Subject: Palletizing robot for our packing halls

We run packing lines in several halls and stack closed cartons on pallets, still largely by hand. We need a palletizing robot arm that stands on the hall floor, with a gripper that takes a row of cartons from above and keeps it level. We would take 400 a year. We run the machines and repair them ourselves.

One pick is a row about 600 × 500 mm, with up to 160 kg of cartons under the gripper. The infeed lies 2.8 m from the swivel axis, with carton tops 0.7 to 1.0 m above the floor. On the pallets the gripping face must work 2.4 m out, at any height from 0.3 to 2.2 m. A half-turn with full load at full reach may take 3 s. The arm should return to a taught place within 1 mm. If power or air fails, the cartons must stay up.

The halls are dry and full of cardboard dust, at 0 to 40 °C, and work three shifts. The whole machine may weigh 2.4 t and stand on 1.2 × 1.2 m of floor. Cables and hoses between floor and wrist must not hang where cartons catch them.

Some halls already have plinths. The robot must bolt to their eight M20 threads, at (±320, ±270) and (±270, ±320) mm from the swivel axis. Our other tools need a face with a 63 mm pilot, and ten M10 threads and two 10 mm dowel holes on a 125 mm circle. Our control cabinets give three-phase 200 V for servo motors and 24 V for brakes, and the halls have air at 5 bar.

Our fitters must be able to change any drive motor without taking the arm apart, and to grease the joints with an ordinary gun.

## Design

## What 160 kg at 2.8 m asks

Cartons stay level, so four movements are enough: swivel (S), lower arm (L), upper arm (U) and a turn of the tool (T). The gripper with the tool flange weighs about 45 kg, so some 205 kg hangs at the wrist.

The shoulder stands 300 mm ahead of the swivel axis and the tool axis 250 mm ahead of the wrist. With arms of 1,250 and 1,400 mm, opened to 160° at most, the wrist gets √(1250² + 1400² − 2·1250·1400·cos 160°) = 2,610 mm from the shoulder. That makes 3,160 mm from the swivel axis.

The highest layer sets the stand. The gripping face is 200 mm under the flange and the flange 300 mm under the wrist pivot. At 2.2 m the wrist is therefore at 2.7 m.

## Where the weight goes

| Choice | Taken | Alternative | Why it loses |
|---|---|---|---|
| Height | pedestal of 500 mm | base on the floor | the wrist must rise 2.70 − 0.88 = 1.82 m over the shoulder; it gets 1.25 + 1.4·sin 15.5° = 1.62 m |
| Upper arm's drive | motor at the shoulder, crank and push rod | motor at the elbow | motor and reducer weigh 86 kg: 86·9.81·1.25 = 1,050 N m more on L |
| Level wrist | two parallelograms | a fifth motor like T's | the load hangs 250 mm ahead of the pivot: 205·9.81·0.25 = 503 N m, over that drive's rated 480 |
| Balance of the lower arm | spring balancer, 160 kg | dead weight 0.6 m behind the shoulder | 4,400/(9.81·0.6) = 748 kg, which breaks the 2.4 t limit |

The two shoulder motors face each other on one axis. The left one swings the lower arm, the right one the crank.

## Four drives

Each of the four axes has a servo motor with brake and absolute encoder, and a cycloidal reducer with its own main bearings. Output torques allow for losses.

| Axis | Ratio | Needs | Gives, rated / peak | Motor speed |
|---|---|---|---|---|
| S | 90/24 × 35.6 = 133.5 | 3,200·π/2 = 5,030 N m to turn 180° in 3 s, at 90°/s at most | 3,500 / 8,800 N m | 3,115 rpm at 140°/s |
| L | 159 | 2,000 N m of weight after balancing | 4,450 / 11,000 N m | 3,604 rpm at 136°/s |
| U | 159 | 2,500 N m of weight | 4,450 / 11,000 N m | 3,604 rpm at 136°/s |
| T | 75/31 × 32.5 = 78.6 | inertia only | 480 / 1,225 N m | 3,997 rpm at 305°/s |

The large motors run to 4,000 rpm and the small one to 4,500. The weight torques and the swivel inertia of 3,200 kg m² are estimates. Load and gripper alone make 205·3.16² = 2,050 kg m² of that inertia. For heat, a loaded turn and an empty one back count as √((5,030² + 2,520²)/3) = 3,250 N m on S, even without a pause.

## Springs against a leaning arm

Without balance L would carry about 6,000 N m, against 4,450 rated. A rod pulls on a pin 110 mm behind the shoulder axis. From upright to level it draws out 654 − 535 = 119 mm and compresses two nested springs, from 19 to about 41 kN. With the arm level that returns 41·0.108 = 4.4 kN m.

The pull draws trunnions and shoulder together across the turret's opening for the swivel motor, so a 50 × 35 mm steel strut props it. A 20 mm dowel at each end takes the thrust; if that equals the pull, it is 41,000/314 = 131 MPa in shear.

## Push rod, elbow and wrist

At U's peak torque the push rod loads the upper arm's tail with 11,000/490 = 22.4 kN square to it. It runs 175 mm off the arm's middle plane, so it twists the elbow casing by 22.4·0.175 = 3.9 kN m. With the arms folded to their limit of 25°, the rod lies only 22° off the tail and carries 22.4/sin 22° = 60 kN. The casing is therefore an iron box with a bulkhead behind its bearings. Forward of its bolted joint the upper arm and wrist are aluminium, where each kilogram counts most.

Taper roller bearings in pairs, preloaded by shims, take the play out of elbow, wrist and levelling rods. The cranked push rod bends a little, so its eyes have spherical bearings between bronze collars.

## Holding a row of cartons

Each of 72 suction cells is 48 mm across: 1,810 mm² × 0.06 N/mm² = 109 N at 0.6 bar. Together they hold 7,820 N against 1,570 N of cartons. Flow valves shut uncovered cells. The suction valves are open without current and the ejectors have non-return valves, so the load stays until a pulse of blow-off air, or in time leakage, releases it. Before leakage can drop the row, the arm must set it down: a pressure switch has to warn it, and an air tank behind a non-return valve to feed the ejectors meanwhile. Without power the arm can't do so, and the fence's gates must stay locked while cartons hang. The tank's size has to be worked out from the leakage on real cartons and the time to set a row down. The model that follows has neither the tank nor its pressure switch, and can't be released until it has both.

A 3 s half-turn at full reach that gains speed up to its middle would pull the cartons outward with 160·3.16·(2π/3)² = 2,220 N. The vacuum switches let the arm lift from 0.4 bar. There cells of 40 mm, with friction assumed at 0.5, would hold only (3,600 − 1,570)·0.5 = 1,015 N, and the cartons would fly off. Cells of 48 mm hold (5,210 − 1,570)·0.5 = 1,820 N.

With cartons on, the controller also keeps S to 90°/s, reached in 1 s. They then pull with 160·3.16·(π/2)² = 1,250 N outward and 160·3.16·π/2 = 790 N sideways, together 1,480 N. Friction may thus fall to 1,480/3,640 = 0.41; it has to be measured on real cartons before release. In a power cut the brakes may stop the swing harder than that, and whether the row stays on has to be tested too.

These sums count all 72 cells, but a seam between cartons opens the cells that it crosses, and their valves shut. Of three cartons 200 mm wide, each outer one keeps 16 cells. At 0.4 bar they hold (1,160 − 520)·0.5 = 320 N against a third of the pull, 490 N, and the carton would slide; at 0.6 bar they hold (1,740 − 520)·0.5 = 610 N. For such rows the vacuum switches must be set to 0.6 bar, and whether the ejectors reach that on real cartons has to be tested.

## Materials and processes at 400 a year

This volume justifies patterns and core boxes for hollow shapes, but not dies for castings of this size.

| Pieces | Material | Process | What it asks of the shape |
|---|---|---|---|
| Base, turret, lower arm, crank, weight shelf, push rod, elbow casing, balancer case, cap and eye | ductile iron | sand cast, milled | draft, 3 mm stock on milled faces, openings for cores |
| Counterweight, gear case and lid, motor flanges, balancer cover | cast iron | sand cast, milled | the counterweight is cored |
| Upper arm, wrist, elbow link, levelling rods | A356, T6 | sand cast, milled | walls of about 10 mm in the upper arm |
| Pivot pins, link shaft | 42CrMo4 | turned, ground | round flanges |
| Gears | 16MnCr5 | hobbed, hardened | plain spur teeth |
| Pedestal | S235 | cut, welded | flat plates, pipe, square tube |
| Hatch covers, connector plate, cable bracket, motor shroud, junction box | steel sheet | laser cut, some bent | one thickness each |
| Vacuum chambers, beams | 6063-T6 | sawn from extrusion or tube | constant section |
| Harness jaws | acetal | laser cut, drilled | flat blanks |

Motors, reducers, bearings, seals, ejectors, valves, rotary union and connectors are bought.

## Cables through a turning base

The harness rises through the hollow swivel, then inside both arms to the wrist. Clamps below and above the swivel leave 740 mm loose, which twists by 180/0.74 = 243° a metre if all of it twists evenly; the hoses bear 250. At the tool a rotary union with slip rings removes the twist altogether.

## Building and repairing it

1. Weld and anchor the pedestal; bolt on base, swivel reducer and turret.
2. Fit gear case, swivel motor and strut.
3. Lower in arm and crank together, then push the shoulder reducers in from both sides.
4. Hang the balancer, which is drawn up on the bench by a screw in its rod.
5. Add elbow casing, push rod, elbow link, upper arm and wrist, and draw in the harness.
6. Add levelling rods and counterweight, close the harness clamps, then fit covers and gripper.

Each motor leaves on four flange screws, the swivel motor after its shroud. An arm whose motor comes off must be locked first, because the brake goes with the motor. A prop can slip, and without cartons the balancer can even lift the level arm. So lower arm and crank each have a hole for a 20 mm pin, which goes in through the turret's stop flange and holds both ways. The same holes set the encoders' zeros. The lower arm locks upright, the upper arm 57° down, both with the gripper empty. If a motor is dead, a hoist carries its arm there with the brake opened.

The pins sit 222 mm from the shoulder axis. U's 2,500 N m would load the crank's pin with 11.3 kN, 30 mm from the flange: 338 N m, or 430 MPa in bending. With the lower arm upright, the weight at the elbow and the balancer's pull both pass through the shoulder axis. Its pin is reckoned for 700 N m, from the arm's own overhang and a push of 500 N at the elbow: 3.2 kN at 98 mm, or 390 MPa. Tempered 42CrMo4 yields at about 750. The two pins come with the robot, each with a strap that is screwed to the flange's next M16 thread and keeps it in. The model has only their holes; pins and straps have still to be drawn. From the flange's outer face the crank's pin reaches 91 mm in, the lower arm's 152 mm. The balancer's pin sits in open saddles, so the balancer lifts out to the rear with the shoulder drives in place.

## Check against the brief

- **160 kg under the gripper:** met; weight asks 2,500 N m of 4,450 at U and 2,000 at L, by estimate.
- **Row of 600 × 500 mm, kept level:** met; the pads span 560 × 478 mm, and the two parallelograms hold the wrist level.
- **Infeed at 2.8 m:** met, 3.15 m at the worst height.
- **Pallet at 2.4 m, 0.3 to 2.2 m high:** met, 2.71 m at the top and 3.07 m at the bottom.
- **Half-turn in 3 s:** to be tested with real cartons; by calculation S needs 5,030 N m of its 8,800, and the cartons pull with 1,480 N on a grip of 1,820, if no seam between them opens a cell; where one does, the row needs 0.6 bar.
- **Return within 1 mm:** to be tested.
- **Load held without power or air:** not met yet; the valves hold the cartons only until leakage wins. Air tank and pressure switch must be added, and the buyer asked how long a row must hang in a power cut; holding time to be tested.
- **2.4 t:** met, 2,130 kg by estimate.
- **Floor:** met, 1.0 × 1.0 m.
- **Plinth and tool face:** bolts and face met, as given. At 2.4 m out the wrist rises 1.52 m over the shoulder, so the top layer needs a plinth of 2.70 − 0.88 − 1.52 = 0.30 m or more; the buyer has yet to give the heights. The gripper's two locating pins are pressed into the dowel holes, and must be drawn for a tool that brings its own.
- **200 V, 24 V, 5 bar:** met; the encoders also need 5 V, which the brief doesn't list. Unless the buyer's cabinets give it, a converter from 24 V must be added.
- **Cables:** met from the base's plugs to the wrist; they run inside, apart from short leads to the motors and the crossings between the ears at elbow and wrist. The cabinet's own cables rise to plugs about 0.6 m above the floor, and must be tied to the pedestal on site.
- **Motor change and greasing:** motor change met for swivel and tool, but not yet for the two arms, whose lock pins and straps have still to be drawn; greasing met; the taper bearings have grease nipples, except at the wrist pivot and the balancer's trunnions, where a nipple must first take the place of an M10 plug.
- **Dust, temperature, three shifts:** to be tested, and the life of reducers and bearings to be worked out. The worst notches in the iron arm castings swing by about ±95 MPa, against an assumed limit of 130.

Weak spots that stay open:

- The swivel's end stop absorbs about 2 kJ by bending its lever, while a runaway at full load carries about 9.5 kJ. The cabinet must watch speed and range, which the buyer has yet to confirm, and the fence must not rely on the stop.
- Only about 435 mm of the loose harness lies along the axis. If the bend below takes no twist, the hoses see 414° a metre, which is too much. Unless an endurance test shows that the bend twists too, S must be kept to 250·0.435 = 109° each way, which still allows a half-turn.
- With the arms folded to 25°, U's peak torque would put 60·(175 + 67)/134 = 108 kN on the right elbow bearing. A 30210 bears about 92 kN at rest, so the cabinet must limit U's torque near both ends of the arms' range, or a larger bearing must be drawn.
- Strut and swivel dog are reamed with their turret, so they are not interchangeable spares. New ones must come with pilot holes and oversize dowels, to be reamed in place.
- Turret and lower arm have heavy places that may shrink in the mould. The first castings need ultrasonic testing, and the moulds feeders or chills where it finds cavities.
- The vacuum switches prove suction, not cartons; four carton sensors have to confirm the row.
- A brake that won't open keeps its arm away from the lock hole. That arm must be hung and strapped both ways before its motor comes off; the points for the straps have still to be fixed.

design.py (build123d, millimetres) builds the pieces and their assembly, and ends with product, the parts list, where each made piece names the folder of its shop programs. Its other words: bodies: what moves as one, the first standing still; joins: how the copies of a body hold; joints: a tree, each at 0 in the pose drawn; loops: pins that close a linkage; couples: gears, screws, belts and cables; springs: their two ends; order: each copy with the way it comes from, and how far; show: about six seconds of the product at work; stands: false if it is held, hung or bolted down; mounted: what a wall, door or bench holds; yearly: how many are made in a year; spec: the ratings, loads, sizes and flows of such a product; drives: what moves each axis; tools: tool points with their payload; unit: two parts of one bought reducer or screw; harnesses: wires and cables with their ends, holds and runs, cut to length; tolerances: datums, sizes and fits that matter, by piece. Part 1 of 5:

FILE: design.py
"""Four-axis palletizing robot of 160 kg payload, on a welded pedestal, with a vacuum gripper.

The arm reaches toward -x; its left side is -y. Each link is drawn about its own pivot, with the lower arm upright and the upper arm level.
"""
import functools
import math
from typing import NamedTuple

from build123d import *


# ---- Pose, degrees
BASE_TURN = 48  # base and pedestal against the arm's plane
LEAN = 27  # lower arm, forward from upright
DROOP = 53  # upper arm, down from level
GRIPPER_TURN = 33

# ---- Skeleton
AXES = "SLUT"  # swivel, lower arm, upper arm, tool
PEDESTAL_H = 500
SHOULDER = (-300, 880)  # x, z over the base's underside
LOWER_ARM = 1250
UPPER_ARM = 1400
CRANK_PIN = (490, 25)  # the same on the crank and on the upper arm's tail
REAR_PIN = (322, 137)  # rear levelling rod, from the shoulder and from the elbow
FRONT_PIN = (-412, 334)  # front levelling rod, from the elbow and from the wrist
TOOL_X, TOOL_Z = -250, -300  # the flange's face, from the wrist pivot
TRUNNION = (345, 880)
BALANCER_LEVER = 110
JOINT_X, JOINT_Z, JOINT_T = -310, (-34, 190), 20  # the bolted joint between elbow casing and upper arm
FOLDED, BUFFER_H = 24, 22  # degrees between the arms at which that joint's flange meets its buffers
OPENED = 161  # and at which the upper arm's tail meets its pads
LEAN_RANGE, DROOP_RANGE, OVERRUN = (-45, 90), (-15.5, 120), 1  # a hard stop stands so many degrees beyond the controller's limit
STOP_PAD, ARM_PAD = (45, 30, 20), (45, 50, 30)  # on an arm pad, the peak torque of L puts 19 MPa and that of U 10
SHELF_X, SHELF_Y, SHELF_Z = 605, 200, (-238, -90)  # where the counterweight bears on its shelf, and that on the crank
ZERO_R, ZERO_DROOP, ZERO_D = 222, 57, 20  # pins set the encoders' zeros and lock the links for a motor change, with the lower arm upright and the upper arm so far down
BRACKET_PIN = (SHOULDER[0] + REAR_PIN[0], SHOULDER[1] + REAR_PIN[1])

# ---- Planes across the arm (y)
BALANCER_Y, PUSH_ROD_Y, REAR_ROD_Y, FRONT_ROD_Y = -30, 175, -316, -237
OUTPUT_Y = {-1: -135, 1: 185}  # faces of the lower arm and of the crank that the shoulder reducers drive
CHEEK_IN, CHEEK_SEAT, CHEEK_OUT = 60, 105, 133  # from there outward
FLANGE_IN, FLANGE_T = 135, 24
ROOT_Y, CRANK_Y = 125, 130  # the lower arm's right face, the crank's left face
CASING_HALF, FORK_HALF = 90, 140  # at the elbow
LINK_Y = (-238, -158)
ARM_TIP_HALF, BALANCER_HALF = 105, 169

# ---- Pivots
EYE_W, EYE_D, EYE_GAP = 54, 100, 5
EAR, EAR_GAP = 48, 3  # a boss that carries a flanged pin
FORK_W, FORK_EAR = 110, 25
CAP_D, CAP_T, CAP_SCREW_R = 90, 10, 35
ELBOW_CAP_D, ELBOW_CAP_T, ELBOW_SCREW_R = 124, 14, 49
COVER_SCREW_R, LINK_SCREW_R = 41, 56
SMALL_BEARING = (40, 68, 19, 14.5)  # ISO 355 32008: bore, outside, width, cup's width
LARGE_BEARING = (50, 90, 21.75, 17)  # ISO 355 30210
ROLLER_BEARING = (40, 68, 38)  # NNF 5008, sealed
SPHERICAL_BEARING = (40, 80, 28)  # sealed; it takes 30 minutes of tilt, and the cranked push rod bends by 6
CIRCLIPS, CIRCLIP_T, CIRCLIP_GROOVE_W = {68: 71, 80: 83.5}, 2.5, 2.65  # DIN 472: bore and groove
CRANK_BEARING, CRANK_FLOAT = (100, 150, 24), 1.5  # 6020; the reducers locate both links, so its outer ring floats in the crank
IDLER_BEARING = (25, 52, 15)  # 6205
SMALL_SEAT, LARGE_SEAT = 29, 34  # depth of a bore for a bearing and its seal
SEAL_ROOM = 11.5  # depth in that bore at which grease ways open, between seal and bearing
PLAY = 0.03  # comes off a shaft that slips into its bore
TIGHT = 0.025  # interference of a bearing's seat
SLIP = 0.012  # play of a bearing ring that must slide on or in its seat
SHIM = 1  # a pack of shim rings, picked at assembly, sets the preload of each pair of taper roller bearings
CORD, GROOVE_W, GROOVE_D = 3, 4, 2.4  # O-rings are squeezed by a fifth

# ---- Drives
# Gear cases and reducers are filled with grease, the gear lid and the carriers' screws are set in liquid sealant,
# and every screw without a lock nut gets thread locker; none of these is drawn
SWIVEL_MODULE, SWIVEL_TEETH = 3, (90, 56, 24)  # centre gear, idler, pinion
SWIVEL_LINE = 83  # direction of that gear train
WRIST_MODULE, WRIST_TEETH, WRIST_LINE = 2, (75, 31), 78
SWIVEL_RATIO, SHOULDER_RATIO, WRIST_RATIO = 35.6, 159, 32.5
DECK_Z, SKIRT_Z, FLOOR_Z, CASE_Z = 180, 250, 320, 322  # base's top, turret's underside and floor, swivel reducer's top
GEAR_Z, GEAR_W, LID_Z, SWIVEL_MOTOR_Z = 406, 30, 450, 485
WRIST_FLOOR, WRIST_DECK, WRIST_GEAR_Z, WRIST_GEAR_W, TOOL_FLANGE_T = -180, -80, -135, 20, 28
SPRING_FREE, SPRING_PILOT = 660, 15  # cap and plate have a pilot for each spring; the inner one stands on the outer one's pilots
SPRINGS = {"outer": (250, 32, 8), "inner": (170, 22, 12)}
PILOTS = {name: outside - 2 * wire - 2 for name, (outside, wire, _) in SPRINGS.items()}

# ---- Foundry
STOCK, SKIM = 3, 0.3  # left on a casting where it is milled, and where a pad is only ground flat
DRAFT_ANGLE = 1.2
DRAFT = math.tan(math.radians(DRAFT_ANGLE))
LEAD_IN = 1  # chamfer at the mouth of a bore
BEVEL = 1.5  # a cast bevel runs on so far below a machined face, so that the cut leaves no square edge
SPOT_FACE = (13, 1.5)  # diameter and depth under an M6 head on a cast skin
PITCH = {3: 0.5, 4: 0.7, 5: 0.8, 6: 1, 8: 1.25, 10: 1.5, 12: 1.75, 16: 2, 20: 2.5, 24: 2}
UP = (Align.CENTER, Align.CENTER, Align.MIN)
FLIP = Rot(180, 0, 0)


def polar(r, degrees):
    return r * math.cos(math.radians(degrees)), r * math.sin(math.radians(degrees))


IDLER_AT = polar(SWIVEL_MODULE * (SWIVEL_TEETH[0] + SWIVEL_TEETH[1]) / 2, SWIVEL_LINE)
SWIVEL_MOTOR_AT = polar(SWIVEL_MODULE * (SWIVEL_TEETH[0] + 2 * SWIVEL_TEETH[1] + SWIVEL_TEETH[2]) / 2, SWIVEL_LINE)
WRIST_MOTOR_AT = tuple(Vector(TOOL_X, 0) + Vector(*polar(WRIST_MODULE * sum(WRIST_TEETH) / 2, WRIST_LINE)))[:2]


# ======================================================================== Drawing aids
class Hub(NamedTuple):
    """A circle that an outline wraps round. A plain (u, v, r) is a corner rounded by r."""
    u: float
    v: float
    r: float


def outline(corners, inset=0.0):
    """The closed wire of lines and tangent arcs through corners and round hubs, drawn in by inset."""
    if sum(a[0] * b[1] - a[1] * b[0] for a, b in zip(corners, [*corners[1:], corners[0]])) < 0:
        corners = corners[::-1]
    wraps = [c.r if isinstance(c, Hub) else 0 for c in corners]
    normals, arcs = [], []
    for k, b in enumerate(corners):
        a = corners[k - 1]
        way = math.atan2(b[1] - a[1], b[0] - a[0]) - math.acos((wraps[k - 1] - wraps[k]) / math.dist(a[:2], b[:2]))
        normals.append(way)
    for k, corner in enumerate(corners):
        first, turn = normals[k], (normals[(k + 1) % len(corners)] - normals[k]) % math.tau
        if not wraps[k] and turn > math.pi:
            turn -= math.tau
        rays = [Vector(math.cos(first + turn * t), math.sin(first + turn * t)) for t in (0, 0.5, 1)]
        r = max(corner[2] - inset, 2) if turn > 0 else -corner[2] - inset
        centre = Vector(*corner[:2]) - rays[1] * (0 if wraps[k] else (r + inset) / math.cos(turn / 2))
        arcs.append([centre + ray * r for ray in rays])
    return Wire([e for k, arc in enumerate(arcs) for e in (Edge.make_line(arcs[k - 1][2], arc[0]), Edge.make_three_point_arc(*arc))])


def rect(u0, u1, v0, v1, r):
    return [(u0, v0, r), (u1, v0, r), (u1, v1, r), (u0, v1, r)]


def both_sides(corners):
    """An outline that is symmetric about its u axis, from one half."""
    return [*corners, *((u, -v, r) for u, v, r in corners[::-1])]


def across(axis, at):
    """The plane square to an axis: its u, v are y, z for X; x, z for Y; x, y for Z."""
    return {"X": Plane.YZ.offset(at), "Y": Plane.XZ.offset(-at), "Z": Plane.XY.offset(at)}[axis]


def creases(solid, hollow=False):
    """The sharp outside edges of a solid, or its sharp inside corners."""
    sides = {}
    for face in solid.faces():
        for edge in face.edges():
            sides.setdefault(edge, []).append((face, edge))
    found = []
    for pair in (p for p in sides.values() if len(p) == 2):
        (a, edge), (b, _) = pair
        bend = a.normal_at(edge @ 0.5).cross(b.normal_at(edge @ 0.5))
        if bend.length > 0.25 and (bend.dot(edge % 0.5) < 0) == hollow:
            found.append(edge)
    return found


def rounded(shape, r, hollow=False):
    """The shape with its edges rounded, or with its inside corners blended."""
    solid = shape.solid()
    return solid.fillet(r, creases(solid, hollow)) if r else solid


def slab(corners, axis, lo, hi, edge=0, parting=None, inset=0.0):
    """An outline drawn out along an axis, with rounded edges; with draft from a parting plane, if one is given."""
    if parting is None:
        return rounded(Solid.extrude(across(axis, lo) * Face(outline(corners, inset)), across(axis, hi).origin - across(axis, lo).origin), edge)
    widest = min(max(parting, lo), hi)
    levels = sorted({lo, widest, hi})
    return rounded(Solid.make_loft([across(axis, t) * outline(corners, inset + DRAFT * abs(t - widest)) for t in levels], True), edge)


def lofted(axis, rows, inset=0.0, ruled=False):
    """A body through rows of (place on the axis, corners)."""
    return Solid.make_loft([across(axis, at) * outline(corners, inset) for at, corners in rows], ruled)


def spun(profile):
    """A profile of (radius, z) revolved about z."""
    points = [p for k, p in enumerate(profile) if p != profile[k - 1]]
    return Solid.revolve(Face(Wire.make_polygon([(r, 0, z) for r, z in points])), 360, Axis.Z)


def spot(out, x=0.0, y=0.0, z=0.0):
    """A place on a face whose outward direction is out, such as "-Y"."""
    way = [0, 0, 0]
    way["XYZ".index(out[1])] = 1 if out[0] == "+" else -1
    return Plane((x, y, z), (0, 1, 0) if out[1] == "X" else (1, 0, 0), tuple(way)).location


def side(way, y, at=(0, 0)):
    """A place on a left (-1) or right (1) face, at x, z."""
    return spot("+Y" if way > 0 else "-Y", at[0], y, at[1])


def boss(place, d, height, edge=3, draft=2 * DRAFT):
    """A drafted round boss whose top is at place."""
    body = spun([(0, -height), (d / 2 + draft * height, -height), (d / 2, 0), (0, 0)])
    return place * (body.fillet(edge, body.edges().filter_by(GeomType.CIRCLE).sort_by(Axis.Z)[-1:]) if edge else body)


def faced_boss(place, d, height):
    """A drafted round boss with bevelled stock, on which the mill leaves a face of diameter d at place."""
    r = d / 2 + BEVEL
    return place * spun([(0, -height), (r + 2 * DRAFT * height, -height), (r, -BEVEL), (d / 2 - STOCK, STOCK), (0, STOCK)])


def eye(at, d, y0, y1, parting, bevel=STOCK + BEVEL):
    """A round boss along y with bevelled stock on both faces, drafted from the parting."""
    lo, hi = y0 - STOCK, y1 + STOCK
    r0, r1 = (d / 2 - DRAFT * abs(y - parting) for y in (lo, hi))
    return side(1, 0, at) * spun([(0, lo), (r0 - bevel, lo), (r0, lo + bevel), (d / 2, parting), (r1, hi - bevel), (r1 - bevel, hi), (0, hi)])


def ring(place, r, count, start=0.0):
    return [place * Pos(*polar(r, start + 360 * k / count)) for k in range(count)]


def grid(place, us, vs):
    return [place * Pos(u, v) for u in us for v in vs]


def lifted(places, by):
    return [p * Pos(0, 0, by) for p in places]


class Seat(NamedTuple):
    """A round machined face of diameter face (0: none), with bores of (diameter, depth) that step down from it."""
    place: Location
    face: float
    bores: tuple = ()

    def cut(self):
        profile, depth = [(0, 2 * STOCK)], 0
        if self.face:
            profile += [(self.face / 2, 2 * STOCK), (self.face / 2, 0)]
        else:
            profile += [(self.bores[0][0] / 2 + LEAD_IN, 2 * STOCK)]
        for d, to in self.bores:
            profile += [(d / 2, -depth)] if depth else [(d / 2 + LEAD_IN, 0), (d / 2, -LEAD_IN)]
            profile.append((d / 2, -to))
            depth = to
        return [self.place * spun([*profile, (0, -depth)])]

    def cored(self, through=0.0):
        """The hole as cast, with stock all round; it runs on by through beyond the last bore."""
        profile, z = [(0, 3 * STOCK)], 3 * STOCK
        for k, (d, to) in enumerate(self.bores):
            floor = -to - through if through and k == len(self.bores) - 1 else STOCK - to
            profile += [(d / 2 - STOCK, z), (d / 2 - STOCK, floor)]
            z = floor
        return self.place * spun([*profile, (0, z)])


class Pad(NamedTuple):
    """A flat machined face, w by h, that is cleared to a height above it."""
    place: Location
    w: float
    h: float
    clear: float = 3 * STOCK

    def cut(self):
        return [self.place * slab(rect(-self.w / 2, self.w / 2, -self.h / 2, self.h / 2, 10), "Z", 0, self.clear)]


class Spigot(NamedTuple):
    """A round stub of diameter d that is left standing on a machined face; stepped, if a smaller one stands on it."""
    place: Location
    face: float
    d: float
    height: float
    stepped: bool = False

    def cut(self):
        r, top = self.d / 2, self.height
        inner = r - LEAD_IN if self.stepped else 0
        return [self.place * spun([(inner, top + 2 * STOCK), (self.face / 2, top + 2 * STOCK), (self.face / 2, 0), (r, 0), (r, top - LEAD_IN), (r - LEAD_IN, top), (inner, top)])]


class RingGroove(NamedTuple):
    """A groove round a bore or a rim of diameter d, down to the diameter floor."""
    place: Location
    d: float
    floor: float
    width: float

    def cut(self):
        mouth = self.d - self.floor / 2
        return [self.place * spun([(mouth, 0), (self.floor / 2, 0), (self.floor / 2, self.width), (mouth, self.width)])]


def circlip_groove(bearing, at=(0, 0)):
    """On the right of a bearing that sits in the middle of its eye."""
    _, outside, width = bearing
    return RingGroove(side(1, width / 2, at), outside, CIRCLIPS[outside], CIRCLIP_GROOVE_W)


class Groove(NamedTuple):
    """A groove in a face for an O-ring of that bore."""
    place: Location
    bore: int

    @property
    def r(self):
        return self.bore / 2 - 0.1

    def cut(self):
        return [self.place * spun([(self.r, 1), (self.r, -GROOVE_D), (self.r + GROOVE_W, -GROOVE_D), (self.r + GROOVE_W, 1)])]


class Holes(NamedTuple):
    """Holes at places: "drill", "tap", "ream", or "sink" for a flat-bottomed counterbore. depth is that of the full diameter."""
    places: list
    d: float
    depth: float
    kind: str = "drill"
    fine: float = 0
    countersink: float = 0  # diameter of a 90 degree mouth

    @property
    def pitch(self):
        return self.fine or PITCH.get(self.d, 0)

    @property
    def drill(self):
        return {"tap": round(self.d - self.pitch + 0.01, 1), "ream": self.d - 0.2}.get(self.kind, self.d)

    @property
    def drilled(self):
        return self.depth + {"tap": 3 * self.pitch, "ream": 0.6}.get(self.kind, 0)

    def cut(self):
        point, wall = 0 if self.kind == "sink" else 0.3 * self.drill, self.depth + 0.5 * (self.kind == "ream")
        r = self.countersink / 2
        mouth = [(r, STOCK), (r, 0), (self.d / 2, self.d / 2 - r)] if r else [(self.d / 2, STOCK)]
        hole = spun([(0, STOCK), *mouth, (self.d / 2, -wall), (self.drill / 2, -wall), (self.drill / 2, -self.drilled), (0, -self.drilled - point)])
        return [p * hole for p in self.places]


def machine(features):
    """Takes the machined features out of the part that is being built."""
    if features:
        add([tool for feature in features.values() for tool in feature.cut()], mode=Mode.SUBTRACT)


def fixture_holes(y0, y1, points):
    """Holes along y by which a casting is screwed to the machine's table"""
    ends = {1: y1} if y1 - y0 <= 115 else {1: y1, -1: y0}
    return Holes([side(w, y, p) for w, y in ends.items() for p in points], 8.5, min(y1 - y0, 115))


def stop_seat(face, pad=STOP_PAD):
    """Where a stop pad stands if that face is just to touch it."""
    return face * Pos(0, 0, pad[2]) * FLIP


def grease_outlets(places, wall):
    """Old grease leaves by a relief valve between bearing and seal"""
    return {"outlet ways": Holes(places, 3, wall + 1), "outlet threads": Holes(places, 6, 7, "tap")}


def pin_seat(name, place, d, depth=EAR + STOCK, face=112):
    """The face, bore and four threads that take a flanged pin."""
    return {f"{name} bore": Seat(place, face, ((d, depth),)), f"{name} threads": Holes(ring(place, CAP_SCREW_R, 4, 45), 8, 18, "tap")}


WAYS = {-1: "left", 1: "right"}


# ======================================================================== Base
FOOT, FOOT_T = 360, 40
FOOT_BOLTS = [(sx * a, sy * b) for a, b in ((320, 270), (270, 320)) for sx in (-1, 1) for sy in (-1, 1)]
BOX_X, BOX_HALF, BOX_Z = 530, 170, (15, 325)  # connector box
PANEL = spot("+X", BOX_X, 0, sum(BOX_Z) / 2)
PANEL_SPLIT = 22  # the connector plate lies below it, the battery cover above
PANEL_SCREWS = [(u, v) for u in (-158, 0, 158) for v in (-143, PANEL_SPLIT - 12, PANEL_SPLIT + 12, 143) if u or abs(v) > 100]
PANEL_WINDOWS = [rect(-146, 146, -131, PANEL_SPLIT - 12, 14), rect(-146, 146, PANEL_SPLIT + 12, 131, 14)]
SLEEVE_D = 90
CARRIER_SCREW_R = 120
STOP_PIVOT, STOP_SPIGOT = spot("+Z", 505, 0, BOX_Z[1]), (22, 10)
STOP_SWING, LEVER_HALF = 21, 15  # the stop lever swings aside so far that the turret turns a full 180 each way
SWIVEL_STOPS = [stop_seat(STOP_PIVOT * Rot(0, 0, -w * STOP_SWING) * side(w, w * LEVER_HALF, (-62, 16))) for w in WAYS]
SWIVEL_DRAIN, SUMP_AT = spot("-Y", 0, -246, 162), (0, -123)  # grease goes in at the gear lid and leaves here, from under the reducer
SWIVEL_ZERO = (-325, 0)
EARTH_SEAT, EARTH_BAR = spot("+X", 422, 0, 230), (230, 20, 8)
EARTH_FIXING, EARTH_TERMINALS = grid(Pos(), (-105, 105), (0,)), grid(Pos(0, 0, EARTH_BAR[2]), range(-77, 78, 22), (0,))
LOCK_WASHER, LUG_T = (6.4, 11, 0.7), 1.2  # DIN 6798 A, pressed flat under an earth lug
TRUNK_SEAT, TRUNK_FIXING = spot("+X", 240, 0, 77), ((-106, 106), (-14, 14))  # two lugs carry the harness's clamp
BASE = {
    "fixture holes": Holes([spot("+Z", x, y, FOOT_T + SKIM) for x, y in FOOT_BOLTS], 8.5, FOOT_T + 2 * STOCK),
    "sole": Pad(spot("-Z"), 2 * FOOT + 20, 2 * FOOT + 20),
    "sleeve bore": Seat(spot("-Z", z=132), 0, ((SLEEVE_D, 46),)),
    "reducer seat": Seat(spot("+Z", z=DECK_Z), 500, ((290, 5),)),
    **{f"bolt pad {k + 1}": Pad(p, 130, 130) for k, p in enumerate(grid(spot("+Z", z=FOOT_T), (-300, 300), (-300, 300)))},
    "bolt holes": Holes([spot("+Z", x, y, FOOT_T) for x, y in FOOT_BOLTS], 22, FOOT_T),
    "locating holes": Holes([spot("+Z", -318, y, 34) for y in (-60, 60)], 20, 34),
    "zero hole": Holes([spot("+Z", *SWIVEL_ZERO, 34)], 12, 34),
    "carrier threads": Holes(ring(spot("+Z", z=DECK_Z - 5), CARRIER_SCREW_R, 12, 15), 16, 26, "tap"),
    "panel threads": Holes([PANEL * Pos(*p) for p in PANEL_SCREWS], 6, 14, "tap"),
    "earth threads": Holes([EARTH_SEAT * p for p in EARTH_FIXING], 6, 13, "tap"),
    "clamp threads": Holes(grid(TRUNK_SEAT, *TRUNK_FIXING), 6, 13, "tap"),
    "stop pivot seat": Holes([STOP_PIVOT], *STOP_SPIGOT, "ream"),
    "stop pivot thread": Holes([STOP_PIVOT], 12, 38, "tap"),
    "stop pad threads": Holes(SWIVEL_STOPS, 8, 16, "tap"),
    "drain sump": Holes([spot("+Z", *SUMP_AT, DECK_Z - 5)], 14, 18),
    "drain way": Holes([SWIVEL_DRAIN], 8.5, 118),
    "drain port": Holes([SWIVEL_DRAIN], 10, 12, "tap"),
}


def tie_bar(at, y0, y1, out="-X", y=0):
    """A cast bar across a hollow, with a tongue along the harness for its tie"""
    return slab(rect(at[0] - 8, at[0] + 8, at[1] - 8, at[1] + 8, 5), "Y", y0, y1) + spot(out, at[0], y, at[1]) * slab(rect(-7, 7, -7, 7, 4), "Z", 0, 42)


@functools.cache
def base_casting():
    quarter = [(FOOT - 8, 0, 330), (296, 178, 50), (FOOT, 232, 25), (FOOT, FOOT, 35), (232, FOOT, 25), (178, 296, 50)]
    foot = [(c * u - s * v, s * u + c * v, r) for c, s in ((1, 0), (0, 1), (-1, 0), (0, -1)) for u, v, r in quarter]
    box = [(180, BOX_Z[0], 9), (BOX_X + 20, BOX_Z[0], 9), (BOX_X + 20, BOX_Z[1], 9), (432, BOX_Z[1], 14), (400, 272, 20), (400, 165, 14), (180, 165, 9)]
    plan = both_sides([(170, 140, 9), (390, 150, 30), (420, BOX_HALF, 30), (BOX_X + 30, BOX_HALF, 9)])
    with BuildPart() as base:
        # foot, with a gutter round the barrel and a pad at each corner
        add(slab(foot, "Z", -STOCK, 34, parting=-STOCK))
        add(spun([(240, 22), (290, 22), (302, 36), (240, 36)]), mode=Mode.SUBTRACT)
        add([Rot(0, 0, a) * slab(rect(242, FOOT - 3, 242, FOOT - 3, 32), "Z", 30, FOOT_T + SKIM, parting=30) for a in range(0, 360, 90)])
        add(spun([(0, 10), (262, 10), (262, 22), (251, 26), (247, 36), (244, DECK_Z + STOCK), (0, DECK_Z + STOCK)]))
        # cable channel and connector box, with two stop lugs on top
        add(slab(box, "Y", -BOX_HALF - 5, BOX_HALF + 5) & slab(plan, "Z", 0, 400))
        split(bisect_by=across("X", BOX_X), keep=Keep.BOTTOM)
        add([slab([(*tuple((seat * Pos(u)).position)[:2], 3) for u in (-25, 25)] + [(505, 125 * w, 10), (505, (BOX_HALF - 1) * w, 4), (440, (BOX_HALF - 1) * w, 4)], "Z", BOX_Z[1] - 10, 359, 2)
             for w, seat in zip(WAYS, SWIVEL_STOPS)])
        add(boss(SWIVEL_DRAIN, 24, 12, 1))
        # the room inside
        add(spun([(0, -10), (228, -10), (224, 120), (208, 150), (165, 150), (150, 132), (0, 132)]), mode=Mode.SUBTRACT)
        add(slab(rect(-125, 125, 29, 151, 14), "X", 165, 450), mode=Mode.SUBTRACT)
        add(slab([(422, 29, 12), (508, 29, 12), (508, 311, 12), (442, 311, 12), (422, 275, 12)], "Y", -154, 154, 8), mode=Mode.SUBTRACT)
        add([PANEL * slab(window, "Z", -40, 1) for window in PANEL_WINDOWS], mode=Mode.SUBTRACT)
        add([BASE["sleeve bore"].cored(10), *(boss(spot("+Z", x, y, 6), 20, 12, 0, 0) for x, y in FOOT_BOLTS)], mode=Mode.SUBTRACT)
        add([TRUNK_SEAT * Pos(114 * w) * slab(rect(-20, 20, -26, 26, 6), "Z", -24, 0) for w in WAYS])
        add(boss(STOP_PIVOT * Pos(0, 0, -2), 42, 31, 0, 0))
    return base.part


def make_base():
    with BuildPart() as base:
        add(base_casting())
        machine(BASE)
    return base.part


# ======================================================================== Turret
DISC_R, RIM_HOLE_R, TURRET_WALL, TURRET_SCREW_R = 360, 338, 16, 219
REDUCER_D, REDUCER_FLANGE_D, FLANGE_SCREW_R = 274, 325, 152
BRACKET_Y = REAR_ROD_Y - EYE_W / 2 - EYE_GAP - EAR  # outer face of the levelling bracket
TRUNNION_EAR = 32
TRUNNION_Y = {w: BALANCER_Y + w * (BALANCER_HALF + EAR_GAP + TRUNNION_EAR) for w in WAYS}
EYE_BOLT_AT = spot("+Z", 470, TRUNNION_Y[1] - 22, 721)
DOG_AT, DOG_HOLES = spot("+Z", -334, 0, FLOOR_Z), ((0,), (-45, 45))
DOG_SCREWS, DOG_DOWELS = grid(DOG_AT, *DOG_HOLES), ((0,), (-72, 72))
ARM_DOG_Y, ARM_DOG_T = 239, 45  # the lower arm's dog runs round the stop flange, between two pads
ARM_DOG_LEAD, ARM_DOG_BACK = 24, -12  # degrees by which its front face leads the arm, and x of its rear face
LEAN_STOPS = [stop_seat(Pos(SHOULDER[0], 0, SHOULDER[1]) * Rot(0, -lean, 0) * spot(out, x, ARM_DOG_Y + 24, z), ARM_PAD)
              for lean, out, x, z in ((LEAN_RANGE[1] + OVERRUN + ARM_DOG_LEAD, "-X", 0, 274), (LEAN_RANGE[0] - OVERRUN, "+X", ARM_DOG_BACK, 278))]
# at the top of the upper arm's range the weight shelf lands on a pad, which is solid before the shelf reaches the gear lid
LIFT_STOP = stop_seat(Pos(SHOULDER[0], 0, SHOULDER[1]) * Rot(0, OVERRUN - DROOP_RANGE[0], 0) * spot("-Z", SHELF_X - 25, SHELF_Y + 22, SHELF_Z[0]) * Rot(0, 0, 90), ARM_PAD)
STOP_FLANGE = {a: side(1, 286, tuple(Vector(*SHOULDER) + Vector(*polar(ZERO_R, a)))) for a in range(45, 200, 15)}  # its threads take stops that shorten the range
ZERO_ANGLES = (45, 90)
STRUT_AT, STRUT_HOLES = spot("+Z", 0, 84, 632), ((-310, -254, 212, 268), (0,))  # a strut carries the balancer's pull across the motor's opening
STRUT_DOWEL, STRUT_DOWELS = (20, 60), ([sum(STRUT_HOLES[0][k:k + 2]) / 2 for k in (0, 2)], (0,))  # a dowel between the screws at each end takes its thrust
# z, front x, rear x, left y, right y, front radius, rear radius
COLUMN = [(310, -312, 284, -296, 300, 292, 290), (380, -312, 282, -294, 302, 290, 286), (450, -322, 282, -292, 308, 272, 280),
          (540, -356, 282, -288, 320, 215, 270), (620, -394, 282, -282, 328, 150, 260), (695, -440, 282, -276, 330, 80, 250)]


def shoulder(way, out):
    """A place on the shoulder axis, out from a reducer's output face."""
    return side(way, OUTPUT_Y[way] + way * out, SHOULDER)


TURRET = {
    "rim holes": Holes([spot("+Z", *polar(RIM_HOLE_R, a), FLOOR_Z) for a in range(45, 390, 15) if abs(a - 180) > 20], 8.5, 36),
    "stop holes": Holes(list(STOP_FLANGE.values()), 9, 48),
    "stop threads": Holes([p for a, p in STOP_FLANGE.items() if a not in ZERO_ANGLES], 16, 30, "tap", countersink=17),
    "fixture holes": fixture_holes(125, 175, [(445, 635), (352, 515)]),
    "swivel seat": Seat(spot("-Z", z=SKIRT_Z), 480, ((400, FLOOR_Z - SKIRT_Z + 1),)),
    **{f"{n} reducer seat": Seat(shoulder(w, CHEEK_OUT), 370 - 10 * w, ((REDUCER_FLANGE_D + 3, CHEEK_OUT - CHEEK_SEAT), (REDUCER_D, 54))) for w, n in WAYS.items()},
    **{f"{n} reducer threads": Holes(ring(shoulder(w, CHEEK_SEAT), FLANGE_SCREW_R, 16, 11.25), 12, 26, "tap") for w, n in WAYS.items()},
    **pin_seat("bracket", side(-1, BRACKET_Y, BRACKET_PIN), 45),
    **{k: v for w, n in WAYS.items() for k, v in pin_seat(f"{n} trunnion", side(w, TRUNNION_Y[w], TRUNNION), 50, TRUNNION_EAR + 1, 124).items()},
    "swivel screw holes": Holes(ring(spot("+Z", z=FLOOR_Z), TURRET_SCREW_R, 16, 11.25), 13.5, FLOOR_Z - SKIRT_Z),
    "swivel screw face": Seat(spot("+Z", z=FLOOR_Z - STOCK), 2 * TURRET_SCREW_R + 22),
    "shipping threads": Holes(grid(side(-1, -290), (-65, 170), (640, 725)), 16, 24, "tap", countersink=17),
    "eye bolt thread": Holes([EYE_BOLT_AT], 20, 35, "tap", countersink=21),
    "dog threads": Holes(DOG_SCREWS, 16, 40, "tap"),
    "dog dowel holes": Holes(grid(DOG_AT, *DOG_DOWELS), 16, 25, "ream"),
    "swivel zero hole": Holes([spot("+Z", *SWIVEL_ZERO, FLOOR_Z)], 12, 54, "ream"),
    "arm zero holes": Holes([STOP_FLANGE[a] for a in ZERO_ANGLES], ZERO_D, 47, "ream", countersink=ZERO_D + 1),
    "stop pad threads": Holes([*LEAN_STOPS, LIFT_STOP], 8, 16, "tap"),
    **{f"{n} strut pad": Pad(STRUT_AT * Pos(x), 104, 62) for n, x in (("front", STRUT_DOWELS[0][0]), ("rear", 234))},
    "strut threads": Holes(grid(STRUT_AT, *STRUT_HOLES), 16, 30, "tap"),
    "strut dowel holes": Holes(grid(STRUT_AT, *STRUT_DOWELS), STRUT_DOWEL[0], STRUT_DOWEL[1] / 2, "ream"),
}


@functools.cache
def turret_casting():
    left, right = (OUTPUT_Y[w] + w * CHEEK_OUT for w in WAYS)
    rows = [(z, [(x0, y0, rf), (x1, y0, rr), (x1, y1, rr), (x0, y1, rf)]) for z, x0, x1, y0, y1, rf, rr in COLUMN]
    flats = [(-600, left + 2, 5), (46, left + 2, 12), (62, -226, 12), (600, -226, 5), (600, right - 2, 5), (-600, right - 2, 5)]
    cradle = [(-230, 585, 190), (167, 585, 150), (167, 1000, 25), (-230, 1000, 25)]
    cradle_side = [(44, 560, 10), (430, 560, 10), (430, 830, 60), Hub(*TRUNNION, 68), (262, 878, 30), (44, 878, 10)]
    leg = [(256, 300, 10), (297, 300, 10), (297, 415, 30), (496, 667, 14), (496, 721, 10), (415, 721, 14), Hub(*TRUNNION, 70), (275, 735, 30), (256, 715, 30)]
    with BuildPart() as turret:
        # hollow column that leans forward under the shoulder, and the balancer's cradle behind it
        add(lofted("Z", rows) & slab(flats, "Z", 300, 800))
        add(slab(cradle, "X", 20, 440) & slab(cradle_side, "Y", -300, 300))
        add(lofted("Z", [*rows, (740, [(u - 28 * (u < 0), v, r) for u, v, r in rows[-1][1]])], TURRET_WALL) & slab(flats, "Z", 300, 800, inset=TURRET_WALL), mode=Mode.SUBTRACT)
        add(slab(cradle, "X", 0, 450, inset=24), mode=Mode.SUBTRACT)
        # opening for the swivel motor and the crank; cable window at the rear
        add(slab([(-104, 290, 8), (172, 290, 8), (172, 400, 12), (262, 400, 20), (262, 1000, 8), (-104, 1000, 8)], "Y", 95, 400), mode=Mode.SUBTRACT)
        add(slab(rect(70, 400, 340, 425, 14), "Y", -400, 10, 10), mode=Mode.SUBTRACT)
        # disc and skirt
        add(spun([(200 - STOCK, SKIRT_Z - STOCK), (235 - BEVEL - STOCK, SKIRT_Z - STOCK), (235, SKIRT_Z + BEVEL), (236, 279), (242, 285),
                  (DISC_R - 4, 285), (DISC_R, 289), (DISC_R, FLOOR_Z - 4), (DISC_R - 4, FLOOR_Z), (200 - STOCK, FLOOR_Z)]))
        add([Rot(0, 0, a) * slab(rect(305, DISC_R - 6, -half, half, 10), "Z", 267, 295, 6) for a, half in ((180, 30), (-37.5, 24))])  # blocks under the rim
        # left cheek, its wall, rib and shipping bosses
        add(boss(spot("+Z", SHOULDER[0], left + 36, SHOULDER[1] + 196), 26, 16))
        add(slab([Hub(*SHOULDER, 186), (-402, 655, 30), (-270, 672, 30), (-135, 690, 30)], "Y", left - STOCK, OUTPUT_Y[-1] - CHEEK_IN, 8))
        add(shoulder(-1, CHEEK_OUT) * spun([(185, 4), (189.5, -0.5), (191, -0.5), (196, 4)]), mode=Mode.SUBTRACT)  # the mill runs out into a bevel
        add(slab([(-300, 600, 10), (52, 600, 10), (52, 880, 10), (-300, 880, 10)], "Y", left + 2, left + 42))
        add(slab([(left + 10, 310, 12), (-322, 310, 12), (-284, 650, 12), (left + 10, 680, 12)], "X", -52, 22, 9))
        add([boss(p, 46, 62 if p.position.X > 0 else 30, 5) for p in TURRET["shipping threads"].places])
        add(boss(side(-1, -240, (170, 640)), 51, 85, 0))
        # levelling bracket
        add(slab([(-240, 745, 12), (BRACKET_Y + 5, 872, 20), (BRACKET_Y + 5, 945, 12), (-240, 945, 12)], "X", -42, 92, 9))
        add(slab([Hub(*BRACKET_PIN, 53), (-52, 868, 14), (102, 868, 14)], "Y", BRACKET_Y + 2, BRACKET_Y + EAR, 6))
        add(faced_boss(side(-1, BRACKET_Y, BRACKET_PIN), CAP_D, 7))
        add(slab([(-22, 888, 12), (70, 888, 12), (60, 950, 12), (-14, 950, 12)], "Y", BRACKET_Y - 20, BRACKET_Y + 26, 8), mode=Mode.SUBTRACT)
        add(slab([(-205, 790, 10), (-256, 790, 12), (-345, 870, 12), (-345, 922, 12), (-205, 922, 10)], "X", -18, 68, 8), mode=Mode.SUBTRACT)
        # right cheek, with the stop flange, the rim round the motor flange, a post and a lifting lug
        add(slab([Hub(*SHOULDER, 198), (-400, 650, 30), (-270, 672, 30), (-108, 690, 30)], "Y", OUTPUT_Y[1] + CHEEK_IN, right + STOCK, 8))
        add(slab([(-372, 690, 14), (-190, 455, 30), (-100, 455, 14), (-100, 880, 14)], "Y", right - 30, right + 6, 6))
        add(slab(rect(-124, -98, 238, right - 5, 9), "Z", 310, 860))
        add(slab([(-100, 310, 9), (-100, 500, 9), (-190, 440, 30), (-190, 310, 9)], "Y", 239, 290) & lofted("Z", rows, 2))
        add(rounded(side(1, 240, SHOULDER) * spun([(0, 0), (245, 0), (245, 46), (0, 46)]), 5) & slab([(-600, 745, 5), (-300, 880, 5), (0, 960, 5), (0, 1200, 5), (-600, 1200, 5)], "Y", 200, 300))
        for seat, reach, back in zip(LEAN_STOPS, ((-75, 26), (68, -26)), ([(-520, 692, 40), (-372, 612, 14), (-385, 745, 14)], [(-40, 1040, 14), (-40, 960, 14), (-125, 905, 10)])):
            add(slab([*((p.X, p.Z, 6) for p in ((seat * Pos(0, v)).position for v in reach)), *back], "Y", 241, 285, 4))
        add(shoulder(1, CHEEK_OUT) * spun([(182, -10), (195, -10), (194, 13), (191, 17), (185, 17), (182, 13)]))
        add([boss(side(1, right + 8, tuple(Vector(*SHOULDER) + Vector(*polar(200, a)))), 22, 44) for a in (52, 112)])
        add(slab([Hub(-472, 742, 34), (-385, 625, 14), (-380, 800, 14), (-490, 820, 14)], "Y", 252, 280, 6))
        # post for the weight shelf's pad
        post = [(p.X, p.Z, 3) for p in ((LIFT_STOP * Pos(0, v)).position for v in (-28, 28))]
        add(slab([*sorted(post), (212, 310, 5), (162, 310, 5)], "Y", LIFT_STOP.position.Y - 25, LIFT_STOP.position.Y + 25, 2))
        # trunnion ears; the right one stands on a pocketed leg
        add(slab(leg, "Y", TRUNNION_Y[1] - TRUNNION_EAR + 1, TRUNNION_Y[1] - 1, 4))
        add(slab([(258, 300, 10), (295, 300, 10), (295, 416, 30), (494, 668, 14), (494, 719, 10), (258, 719, 10)], "Y", 128, 160, 4))
        add(slab([(296, 698, 16), (296, 505, 16), (430, 668, 16), (430, 698, 12)], "Y", 152, 220, 8), mode=Mode.SUBTRACT)
        add([faced_boss(side(w, TRUNNION_Y[w], TRUNNION), 109, TRUNNION_EAR) for w in WAYS])
        # a buttress beside that leg and a shelf across the front wall take the strut's ends
        seat = STRUT_AT.position.Z + SKIM
        add(slab(rect(180, 296, 50, 119, 6), "Z", seat - 3, 720), mode=Mode.SUBTRACT)
        add(slab([(192, 310, 8), (262, 310, 8), (262, 545, 30), (400, 618, 8), (400, 665, 8), (291, 735, 14), (291, seat, 3), (192, seat, 3)], "Y", 60, 108))
        add(slab([(235, 312, 8), (272, 312, 8), (290, 430, 30), (290, 620, 8), (235, 620, 8)], "Y", 100, 158))
        add(slab([(-450, -300, 5), (-290, -300, 5), (-290, -60, 40), (-233, 52, 20), (-233, 215, 20), (-285, 260, 20), (-285, 340, 5), (-450, 340, 5)], "Z", 600, 626) & lofted("Z", rows, 4))
        add(slab(rect(-330, -234, 58, 110, 8), "Z", 586, seat))
        add(slab(rect(10, 95, -236, -208, 8), "Z", 660, 788))  # joins the cradle to the left wall
        # cored holes and the windows for the motors' leads
        for w, name in WAYS.items():
            add([TURRET[f"{name} {seat}"].cored(5) for seat in ("reducer seat", "trunnion bore")], mode=Mode.SUBTRACT)
            add(boss(shoulder(w, CHEEK_OUT - 53), REDUCER_D + 8, 30, 0), mode=Mode.SUBTRACT)
        add(slab([(-290, 664, 14), (-282, 606, 20), (-126, 505, 16), (-126, 664, 16)], "Y", -320, -215), mode=Mode.SUBTRACT)
        add(slab([(-335, 672, 16), (-198, 517, 20), (-128, 517, 16), (-128, 740, 16), (-215, 685, 90)], "Y", right - 8, 400), mode=Mode.SUBTRACT)
        add(slab([(-262, 650, 20), (-255, 595, 20), (-194, 524, 20), (-133, 524, 16), (-133, 650, 20)], "Y", 255, 400), mode=Mode.SUBTRACT)
        add([boss(side(1, 290, (-478, 730)), 28, 50, 0), TURRET["bracket bore"].cored(5)], mode=Mode.SUBTRACT)
        # room for the swivel reducer's screws and their key
        add([boss(spot("+Z", *polar(TURRET_SCREW_R, -78.75), 900), 24, 900 - FLOOR_Z - 10, 0, 0), boss(spot("+Z", z=FLOOR_Z + 16), 2 * TURRET_SCREW_R + 26, 16, 0, 0)], mode=Mode.SUBTRACT)
    return turret.part


def make_turret():
    with BuildPart() as turret:
        add(turret_casting())
        machine(TURRET)
    return turret.part


# ======================================================================== Lower arm and crank
OUTPUT_SCREWS = [polar(100, group + a) for group in (60, 180, 300) for a in (-25, 0, 25)]  # between the reducer's three cranks
OUTPUT_PILOT = (120, 6)
ARM_WALL = 13
LOWER_SIDE = [Hub(0, 0, 148), (36, 215, 120), (30, 440, 200), (42, 540, 200), (42, 730, 200), (20, 800, 100), (36, 930, 200), (40, 1150, 200), Hub(-12, LOWER_ARM, 76), (-132, 1090, 300), (-134, 170, 300)]
LOWER_FRONT = [(OUTPUT_Y[-1] + 2, -200, 5), (ROOT_Y - 2, -200, 5), (ROOT_Y - 2, 190, 80), (142, 260, 80), (142, 400, 80), (122, 500, 80), (122, 860, 80), (FORK_HALF - 2, 960, 80), (FORK_HALF - 2, 1400, 5),
               (2 - FORK_HALF, 1400, 5), (2 - FORK_HALF, 960, 80), (-122, 860, 80), (-122, 500, 80), (-142, 400, 80), (-142, 260, 80), (OUTPUT_Y[-1] + 2, 190, 80)]
HATCH = spot("+X", 48, 0, 635)  # in the lower arm's back
HATCH_SCREWS = (-68, 68)
BUFFER_SEATS = [Pos(0, 0, LOWER_ARM) * Rot(0, FOLDED - 90, 0) * Pos(JOINT_X + 8, 62 * w, JOINT_Z[0] - BUFFER_H) for w in WAYS]
LOWER_TIES = [(-62, 300), (-75, 635), (-78, 850)]
OPENING_HALF, OPENING_TOP, OPENING_R = 84, 232, 40  # the root's opening for the balancer's rod, and its upper corners
FORK_BEAM = [(-125, 750, 2), (-100, 865, 60), (-70, 905, 2), (-125, 905, 2)]  # inside the front wall, it carries the fork's twist past the harness slot
EAR_FILLET, GABLE_R = 10, 12  # where the fork's ears meet the gable, and at the gable's eaves
TAIL_FACE = Pos(182, 0, -22.1) * Rot(0, -13.8, 0) * FLIP  # under the upper arm's tail
OPEN_STOPS = [stop_seat(Pos(0, 58 * w, LOWER_ARM) * Rot(0, OPENED - 90, 0) * TAIL_FACE) for w in WAYS]
DRESS_BOSSES = [side(-1, -132, (x, 600)) for x in (-78, -28)]
ARM_DOG_SCREWS = [(-94, 282), (-38, 290)]
BACK_BOSSES = [(spot("+X", 46, 95, 300), 30), (spot("+X", 38, 45, 900), 56)]
# The balancer's pin is screwed into two open saddles, and lifts out to the rear with the arm in place
SADDLES, SADDLE_HALF = Pos(BALANCER_LEVER, BALANCER_Y) * Rot(0, -35, 0) * side(1, 0), 58
SADDLE_SCREWS = [spot("+X", ROLLER_BEARING[0] / 2, 0, z) for z in (-44, 44)]


def output_seat(place):
    """The face, pilot and threads for a shoulder reducer's carrier."""
    return {"output seat": Seat(place, 264, (OUTPUT_PILOT,)), "output threads": Holes([place * Pos(*p) for p in OUTPUT_SCREWS], 16, 32, "tap")}


LOWER = {
    "fixture holes": fixture_holes(-140, 140, [(-112, 112), (45, 145), (-60, 150), (-10, 150), (-95, 1130), (14, 1160)]),
    **output_seat(side(-1, OUTPUT_Y[-1])),
    "bearing stub": Spigot(side(1, CRANK_Y), 144, CRANK_BEARING[0] + TIGHT, CRANK_BEARING[2] - 1),
    "saddle bore": Holes([side(-1, OUTPUT_Y[-1], (BALANCER_LEVER, 0))], ROLLER_BEARING[0], BALANCER_Y + SADDLE_HALF + 2 - OUTPUT_Y[-1]),
    "saddle threads": Holes([SADDLES * p for p in lifted(SADDLE_SCREWS, -ROLLER_BEARING[0])], 12, 23, "tap"),
    **{f"{n} elbow bore": Seat(side(w, w * FORK_HALF, (0, LOWER_ARM)), 136, ((70, 50),)) for w, n in WAYS.items()},
    **{f"{n} elbow threads": Holes(ring(side(w, w * FORK_HALF, (0, LOWER_ARM)), ELBOW_SCREW_R, 6), 8, 20, "tap") for w, n in WAYS.items()},
    "hatch threads": Holes(grid(HATCH, HATCH_SCREWS, HATCH_SCREWS), 6, 11, "tap"),
    "dress threads": Holes([*DRESS_BOSSES, *(p for p, _ in BACK_BOSSES)], 8, 12, "tap"),
    "lifting thread": Holes([spot("+X", 36, 112, 1010)], 16, 28, "tap"),
    "buffer threads": Holes(BUFFER_SEATS, 10, 20, "tap"),
    "stop pad threads": Holes(OPEN_STOPS, 8, 16, "tap"),
    "dog seat": Pad(side(1, ARM_DOG_Y, (-67, 297)), 140, 130),
    "dog threads": Holes([side(1, ARM_DOG_Y, p) for p in ARM_DOG_SCREWS], 16, 30, "tap"),
    "zero hole": Holes([side(1, 150, (0, ZERO_R))], ZERO_D, 16, "ream"),
}


@functools.cache
def lower_arm_skin():
    with BuildPart() as arm:
        add(rounded(slab(LOWER_SIDE, "Y", -160, 160, parting=0) & slab(LOWER_FRONT, "X", -200, 200), 12))
        add(boss(side(-1, OUTPUT_Y[-1] - STOCK), 256, 12, 0))
        add(boss(side(1, CRANK_Y + STOCK), 113, 16, 0))
        add(boss(side(1, CRANK_Y + CRANK_BEARING[2] + 2), CRANK_BEARING[0] + 2 * STOCK, 30, 0))
        add([faced_boss(side(w, w * FORK_HALF, (0, LOWER_ARM)), ELBOW_CAP_D, 45) for w in WAYS])
        # block for the stop dog, boss for the gauge pin, dress-pack bosses on the left and on the back, the hatch's frame
        add(slab([(-120, 250, 14), (-14, 262, 10), (-14, 345, 14), (-70, 345, 30), (-120, 310, 14)], "Y", 120, ARM_DOG_Y + STOCK))
        add(boss(LOWER["zero hole"].places[0], 42, 28, 2))
        add([*(boss(p, 30, 16) for p in DRESS_BOSSES), *(boss(p, d, 18) for p, d in BACK_BOSSES)])
        add(HATCH * slab(rect(-84, 84, -84, 84, 14), "Z", -20, 0))
    return arm.part

@functools.cache
def lower_arm_room():
    # the box runs on between the fork's ears under a gable, whose slopes carry the elbow's buffers and pads
    slopes = [Axis(seat.position, Plane(seat).x_dir) for seat in (BUFFER_SEATS[0], OPEN_STOPS[0])]
    eaves, ridge, back = (slopes[k].intersect(plane) for k, plane in ((0, across("Z", 905)), (0, Plane(OPEN_STOPS[0])), (1, across("X", 90))))
    gable = [(-220, eaves.Z, GABLE_R), (eaves.X, eaves.Z, GABLE_R), (ridge.X, ridge.Z, 6), (back.X, back.Z, GABLE_R)]
    with BuildPart() as room:
        inside = slab(LOWER_SIDE, "Y", -160, 160, inset=ARM_WALL + 1) & slab(LOWER_FRONT, "X", -200, 200, inset=ARM_WALL)
        widths = [(OPENING_HALF, -190, 5), (OPENING_HALF, 150, 40), (140, 250, 5), (140, 520, 5), (88, 900, 100), (88, 1200, 5)]
        add(rounded(inside, 8) & slab([*widths, *((-y, z, r) for y, z, r in widths[::-1])], "X", -200, 200) & slab([*gable, (200, -300, 5), (-220, -300, 5)], "Y", -160, 160, inset=ARM_WALL + 5))
        # the root is open behind and below for the balancer's rod, and slotted in front for the harness
        add(slab([(-90, -200, 5), (220, -200, 5), (220, OPENING_TOP, 5), (-20, OPENING_TOP, 20), (-90, 100, 40)], "Y", -160, 160) & slab(rect(-OPENING_HALF, OPENING_HALF, -300, OPENING_TOP, OPENING_R), "X", -200, 300))
        add([boss(side(1, 185), 60, 110, 0, 0), slab(rect(-96, -34, 276, 314, 14), "Y", 100, 192)])
        add(slab(rect(-45, 55, -200, 70, 34), "X", -200, -60))
        saddle = [Hub(BALANCER_LEVER, 0, 33), Hub(BALANCER_LEVER - 33, -23, 16)]
        add([slab(saddle, "Y", y0, y1, 3) for y0, y1 in ((-100, BALANCER_Y - 31), (BALANCER_Y + 31, 100))], mode=Mode.SUBTRACT)
        add(slab(rect(BALANCER_Y - SADDLE_HALF - 4, BALANCER_Y + SADDLE_HALF + 4, -38, 38, 10), "X", BALANCER_LEVER, 160))
        # elbow fork with a rib under each pair of stops, slot for the harness, hatch
        add([slab([(-125, 880, 5), (-40, 920, 30), (60, 960, 5), (60, 1150, 5), (-125, 1150, 5)], "Y", *sorted((44 * w, 74 * w))) for w in WAYS], mode=Mode.SUBTRACT)
        add(slab(FORK_BEAM, "Y", -150, 150), mode=Mode.SUBTRACT)
        add(slab([*gable, (90, 1420, GABLE_R), (-220, 1420, GABLE_R)], "Y", -CASING_HALF - EAR_GAP, CASING_HALF + EAR_GAP, EAR_FILLET))
        add(slab(rect(-42, 42, 872, 1200, 20), "X", -200, 10, 16))
        add(HATCH * slab(rect(-56, 56, -56, 56, 20), "Z", -40, 30))
        add(HATCH * slab(rect(-76, 76, -76, 76, 8), "Z", -30, -17, 3))  # the frame is cored out, so that the wall can feed it
        add([LOWER[f"{n} elbow bore"].cored(5) for n in WAYS.values()])
        add([tie_bar(at, -150, 150, "+Z") for at in LOWER_TIES], mode=Mode.SUBTRACT)
    return room.part


def make_lower_arm():
    with BuildPart() as arm:
        add(lower_arm_skin())
        add(lower_arm_room(), mode=Mode.SUBTRACT)
        machine(LOWER)
    return arm.part


def fork_seats():
    """Both ears of a fork that takes the push rod."""
    return pin_seat("fork", side(1, PUSH_ROD_Y + FORK_W / 2, CRANK_PIN), 50, FORK_W + 0.5)


WEIGHT_SCREWS = [(y, z) for y in (305, 415) for z in (-215, -135)]
SHELF_SCREWS = [(470, -215), (470, -165), (470, -115), (515, -115)]
CRANK = {
    "fixture holes": fixture_holes(130, 195, [(-105, -105), (-105, 105), (105, 105), (105, -115), (240, -110), (400, -175)]),
    **output_seat(side(1, OUTPUT_Y[1])),
    **fork_seats(),
    "fork back face": Seat(side(-1, PUSH_ROD_Y - FORK_W / 2, CRANK_PIN), 112),
    "bearing seat": Seat(side(-1, CRANK_Y), 200, ((CRANK_BEARING[1] + SLIP, CRANK_BEARING[2] + CRANK_FLOAT),)),
    "zero hole": Holes([side(1, PUSH_ROD_Y + FORK_W / 2 - 5, polar(ZERO_R, 45 - ZERO_DROOP))], ZERO_D, 30, "ream"),
    "shelf seat": Pad(side(1, SHELF_Y, (507, -180)), 126, 192),
    "shelf threads": Holes([side(1, SHELF_Y, p) for p in SHELF_SCREWS], 16, 36, "tap"),
}


@functools.cache
def crank_casting():
    y0, y1 = PUSH_ROD_Y - FORK_W / 2, PUSH_ROD_Y + FORK_W / 2
    ear = [Hub(*CRANK_PIN, 60), (425, 48, 20), (235, -2, 14), (300, -72, 14), (508, -72, 14)]
    with BuildPart() as crank:
        add(slab([Hub(0, 0, 165), (440, -238, 20), (440, -80, 20), (190, -22, 30)], "Y", CRANK_Y + 2, OUTPUT_Y[1] - 2, 7))
        add([boss(side(1, OUTPUT_Y[1] + STOCK), 256, 12, 0), boss(side(-1, CRANK_Y - STOCK), 190, 12, 0)])
        add(slab([(178, -178, 14), (478, -260, 24), (544, -130, 16), (534, -78, 14), (440, -54, 30), (300, -40, 40), (178, -14, 14)], "Y", y0 + 5, y1 - 5, 9))
        add([slab(ear, "Y", y0 + 1, y0 + FORK_EAR, 5), slab(ear, "Y", y1 - FORK_EAR, y1 - 1, 5)])
        add([boss(side(w, y + w * STOCK, CRANK_PIN), 100, 10, 0) for w, y in zip(WAYS, (y0, y1))])
        add(slab(rect(444, 600, -300, -84, 10), "Y", SHELF_Y + STOCK, y1 + 10), mode=Mode.SUBTRACT)
        # pockets on both sides
        for lo, hi in ((y0 - 20, y0 + 38), (y1 - 38, y1 + 20)):
            add(slab([(215, -158, 16), (424, -210, 16), (424, -92, 16), (215, -66, 16)], "Y", lo, hi, 9), mode=Mode.SUBTRACT)
        for lo, hi in ((y0 - 20, y0 + 13), (y1 - 13, y1 + 20)):
            add(slab([(305, -42, 10), (418, -48, 10), (412, 34, 10), (305, -4, 10)], "Y", lo, hi, 6), mode=Mode.SUBTRACT)
        add([CRANK["bearing seat"].cored(), CRANK["fork bore"].cored(5)], mode=Mode.SUBTRACT)
    return crank.part


def make_crank():
    with BuildPart() as crank:
        add(crank_casting())
        machine(CRANK)
    return crank.part


SHELF_T, SHELF_FOOT_T, SHELF_PARTING = 33, 40, -103
SHELF_DRAFT = DRAFT * (SHELF_PARTING - SHELF_Z[0])
SHELF = {
    "foot": Pad(side(-1, SHELF_Y, (528, -163)), 190, 190),
    "top": Pad(spot("+X", SHELF_X, 330, -163), 290, 190),
    "foot holes": Holes([side(1, SHELF_Y + SHELF_FOOT_T, p) for p in SHELF_SCREWS], 17.5, SHELF_FOOT_T),
    "foot screw seats": Holes([side(1, SHELF_Y + SHELF_FOOT_T, p) for p in SHELF_SCREWS], 26, 17, "sink"),
    "weight holes": Holes([spot("+X", SHELF_X, y, z) for y, z in WEIGHT_SCREWS], 17.5, SHELF_T),
    "weight screw seats": Holes([spot("-X", SHELF_X - SHELF_T, y, z) for y, z in WEIGHT_SCREWS], 28, 2, "sink"),
}


@functools.cache
def weight_shelf_casting():
    with BuildPart() as shelf:
        sole, top, foot, back = SHELF_Y - STOCK, SHELF_X + STOCK, SHELF_Y + SHELF_FOOT_T, SHELF_X - SHELF_T
        angle = [(449, sole, 5), (top, sole, 5), (top, 458, 5), (back, 458, 5), (back, foot, 10), (449, foot, 5)]
        add(slab(angle, "Z", *SHELF_Z, 3, SHELF_PARTING, -SHELF_DRAFT))
        add(slab([(534, 225, 8), (585, 225, 8), (585, 445, 8), (560, 445, 8)], "Z", SHELF_PARTING - 9, SHELF_PARTING + 9, 5, SHELF_PARTING))  # gusset
    return shelf.part


def make_weight_shelf():
    with BuildPart() as shelf:
        add(weight_shelf_casting())
        machine(SHELF)
    return shelf.part


WEIGHT_Y = (250, 270, 470, 595)  # inner face, parting, start of the taper, outer face
WEIGHT_FEET = [spot("-X", SHELF_X, y, z) for y, z in WEIGHT_SCREWS]
WEIGHT = {"feet": Pad(spot("-X", SHELF_X, 360, -175), 170, 140), "threads": Holes(WEIGHT_FEET, 16, 36, "tap"),
          "lifting threads": Holes([spot("+Z", 760, y, -20) for y in (315, 455)], 12, 24, "tap")}


@functools.cache
def counterweight_casting():
    """It tapers outward to stay inside the rear swing radius."""
    inner = [(SHELF_X + 4, -262, 30), (672, -288, 40), (862, -228, 40), (898, -30, 44), (SHELF_X + 4, -8, 30)]
    outer = [(SHELF_X + 14, -196, 26), (668, -220, 30), (762, -192, 30), (790, -32, 34), (SHELF_X + 14, -18, 26)]
    wires = [across("Y", y) * outline(c, inset) for y, c, inset in zip(WEIGHT_Y, (inner, inner, inner, outer), (0.6, 0, 4.5, 0))]
    with BuildPart() as weight:
        add(Solid.make_loft(wires, True))
        fillet(weight.edges().filter_by_position(Axis.Y, WEIGHT_Y[0] - 1, WEIGHT_Y[0] + 1) + weight.edges().filter_by_position(Axis.Y, WEIGHT_Y[3] - 1, WEIGHT_Y[3] + 1), 17)
        add([boss(p, 46, 18, 0, 0) for p in lifted(WEIGHT_FEET, SKIM)])
    return weight.part


def counterweight_room():
    """The foundry pours no wall over 60 thick, so the block is cored from its seat"""
    inner = [(656, -242, 12), (822, -191, 12), (842, -73, 12), (656, -59, 12)]
    outer = [(661, -198, 12), (760, -168, 12), (777, -78, 12), (661, -66, 12)]
    return lofted("Y", [(297, inner), (458, inner), (548, outer)], ruled=True) + boss(spot("-X", 540, 360, -175), 56, 140, 0, 0)


def make_counterweight():
    with BuildPart() as weight:
        add(counterweight_casting())
        add(counterweight_room(), mode=Mode.SUBTRACT)
        machine(WEIGHT)
    return weight.part


# ======================================================================== Push rod, levelling rods, elbow link
PUSH_PARTING, PUSH_EYES = 20.5, {"lower": (0, 0), "upper": (0, LOWER_ARM)}
COLLAR_D, COLLAR_Y, COLLAR_PLAY = 95, 22, 0.2  # a collar in each face of an eye keeps the bowed rod from rolling on its bearings
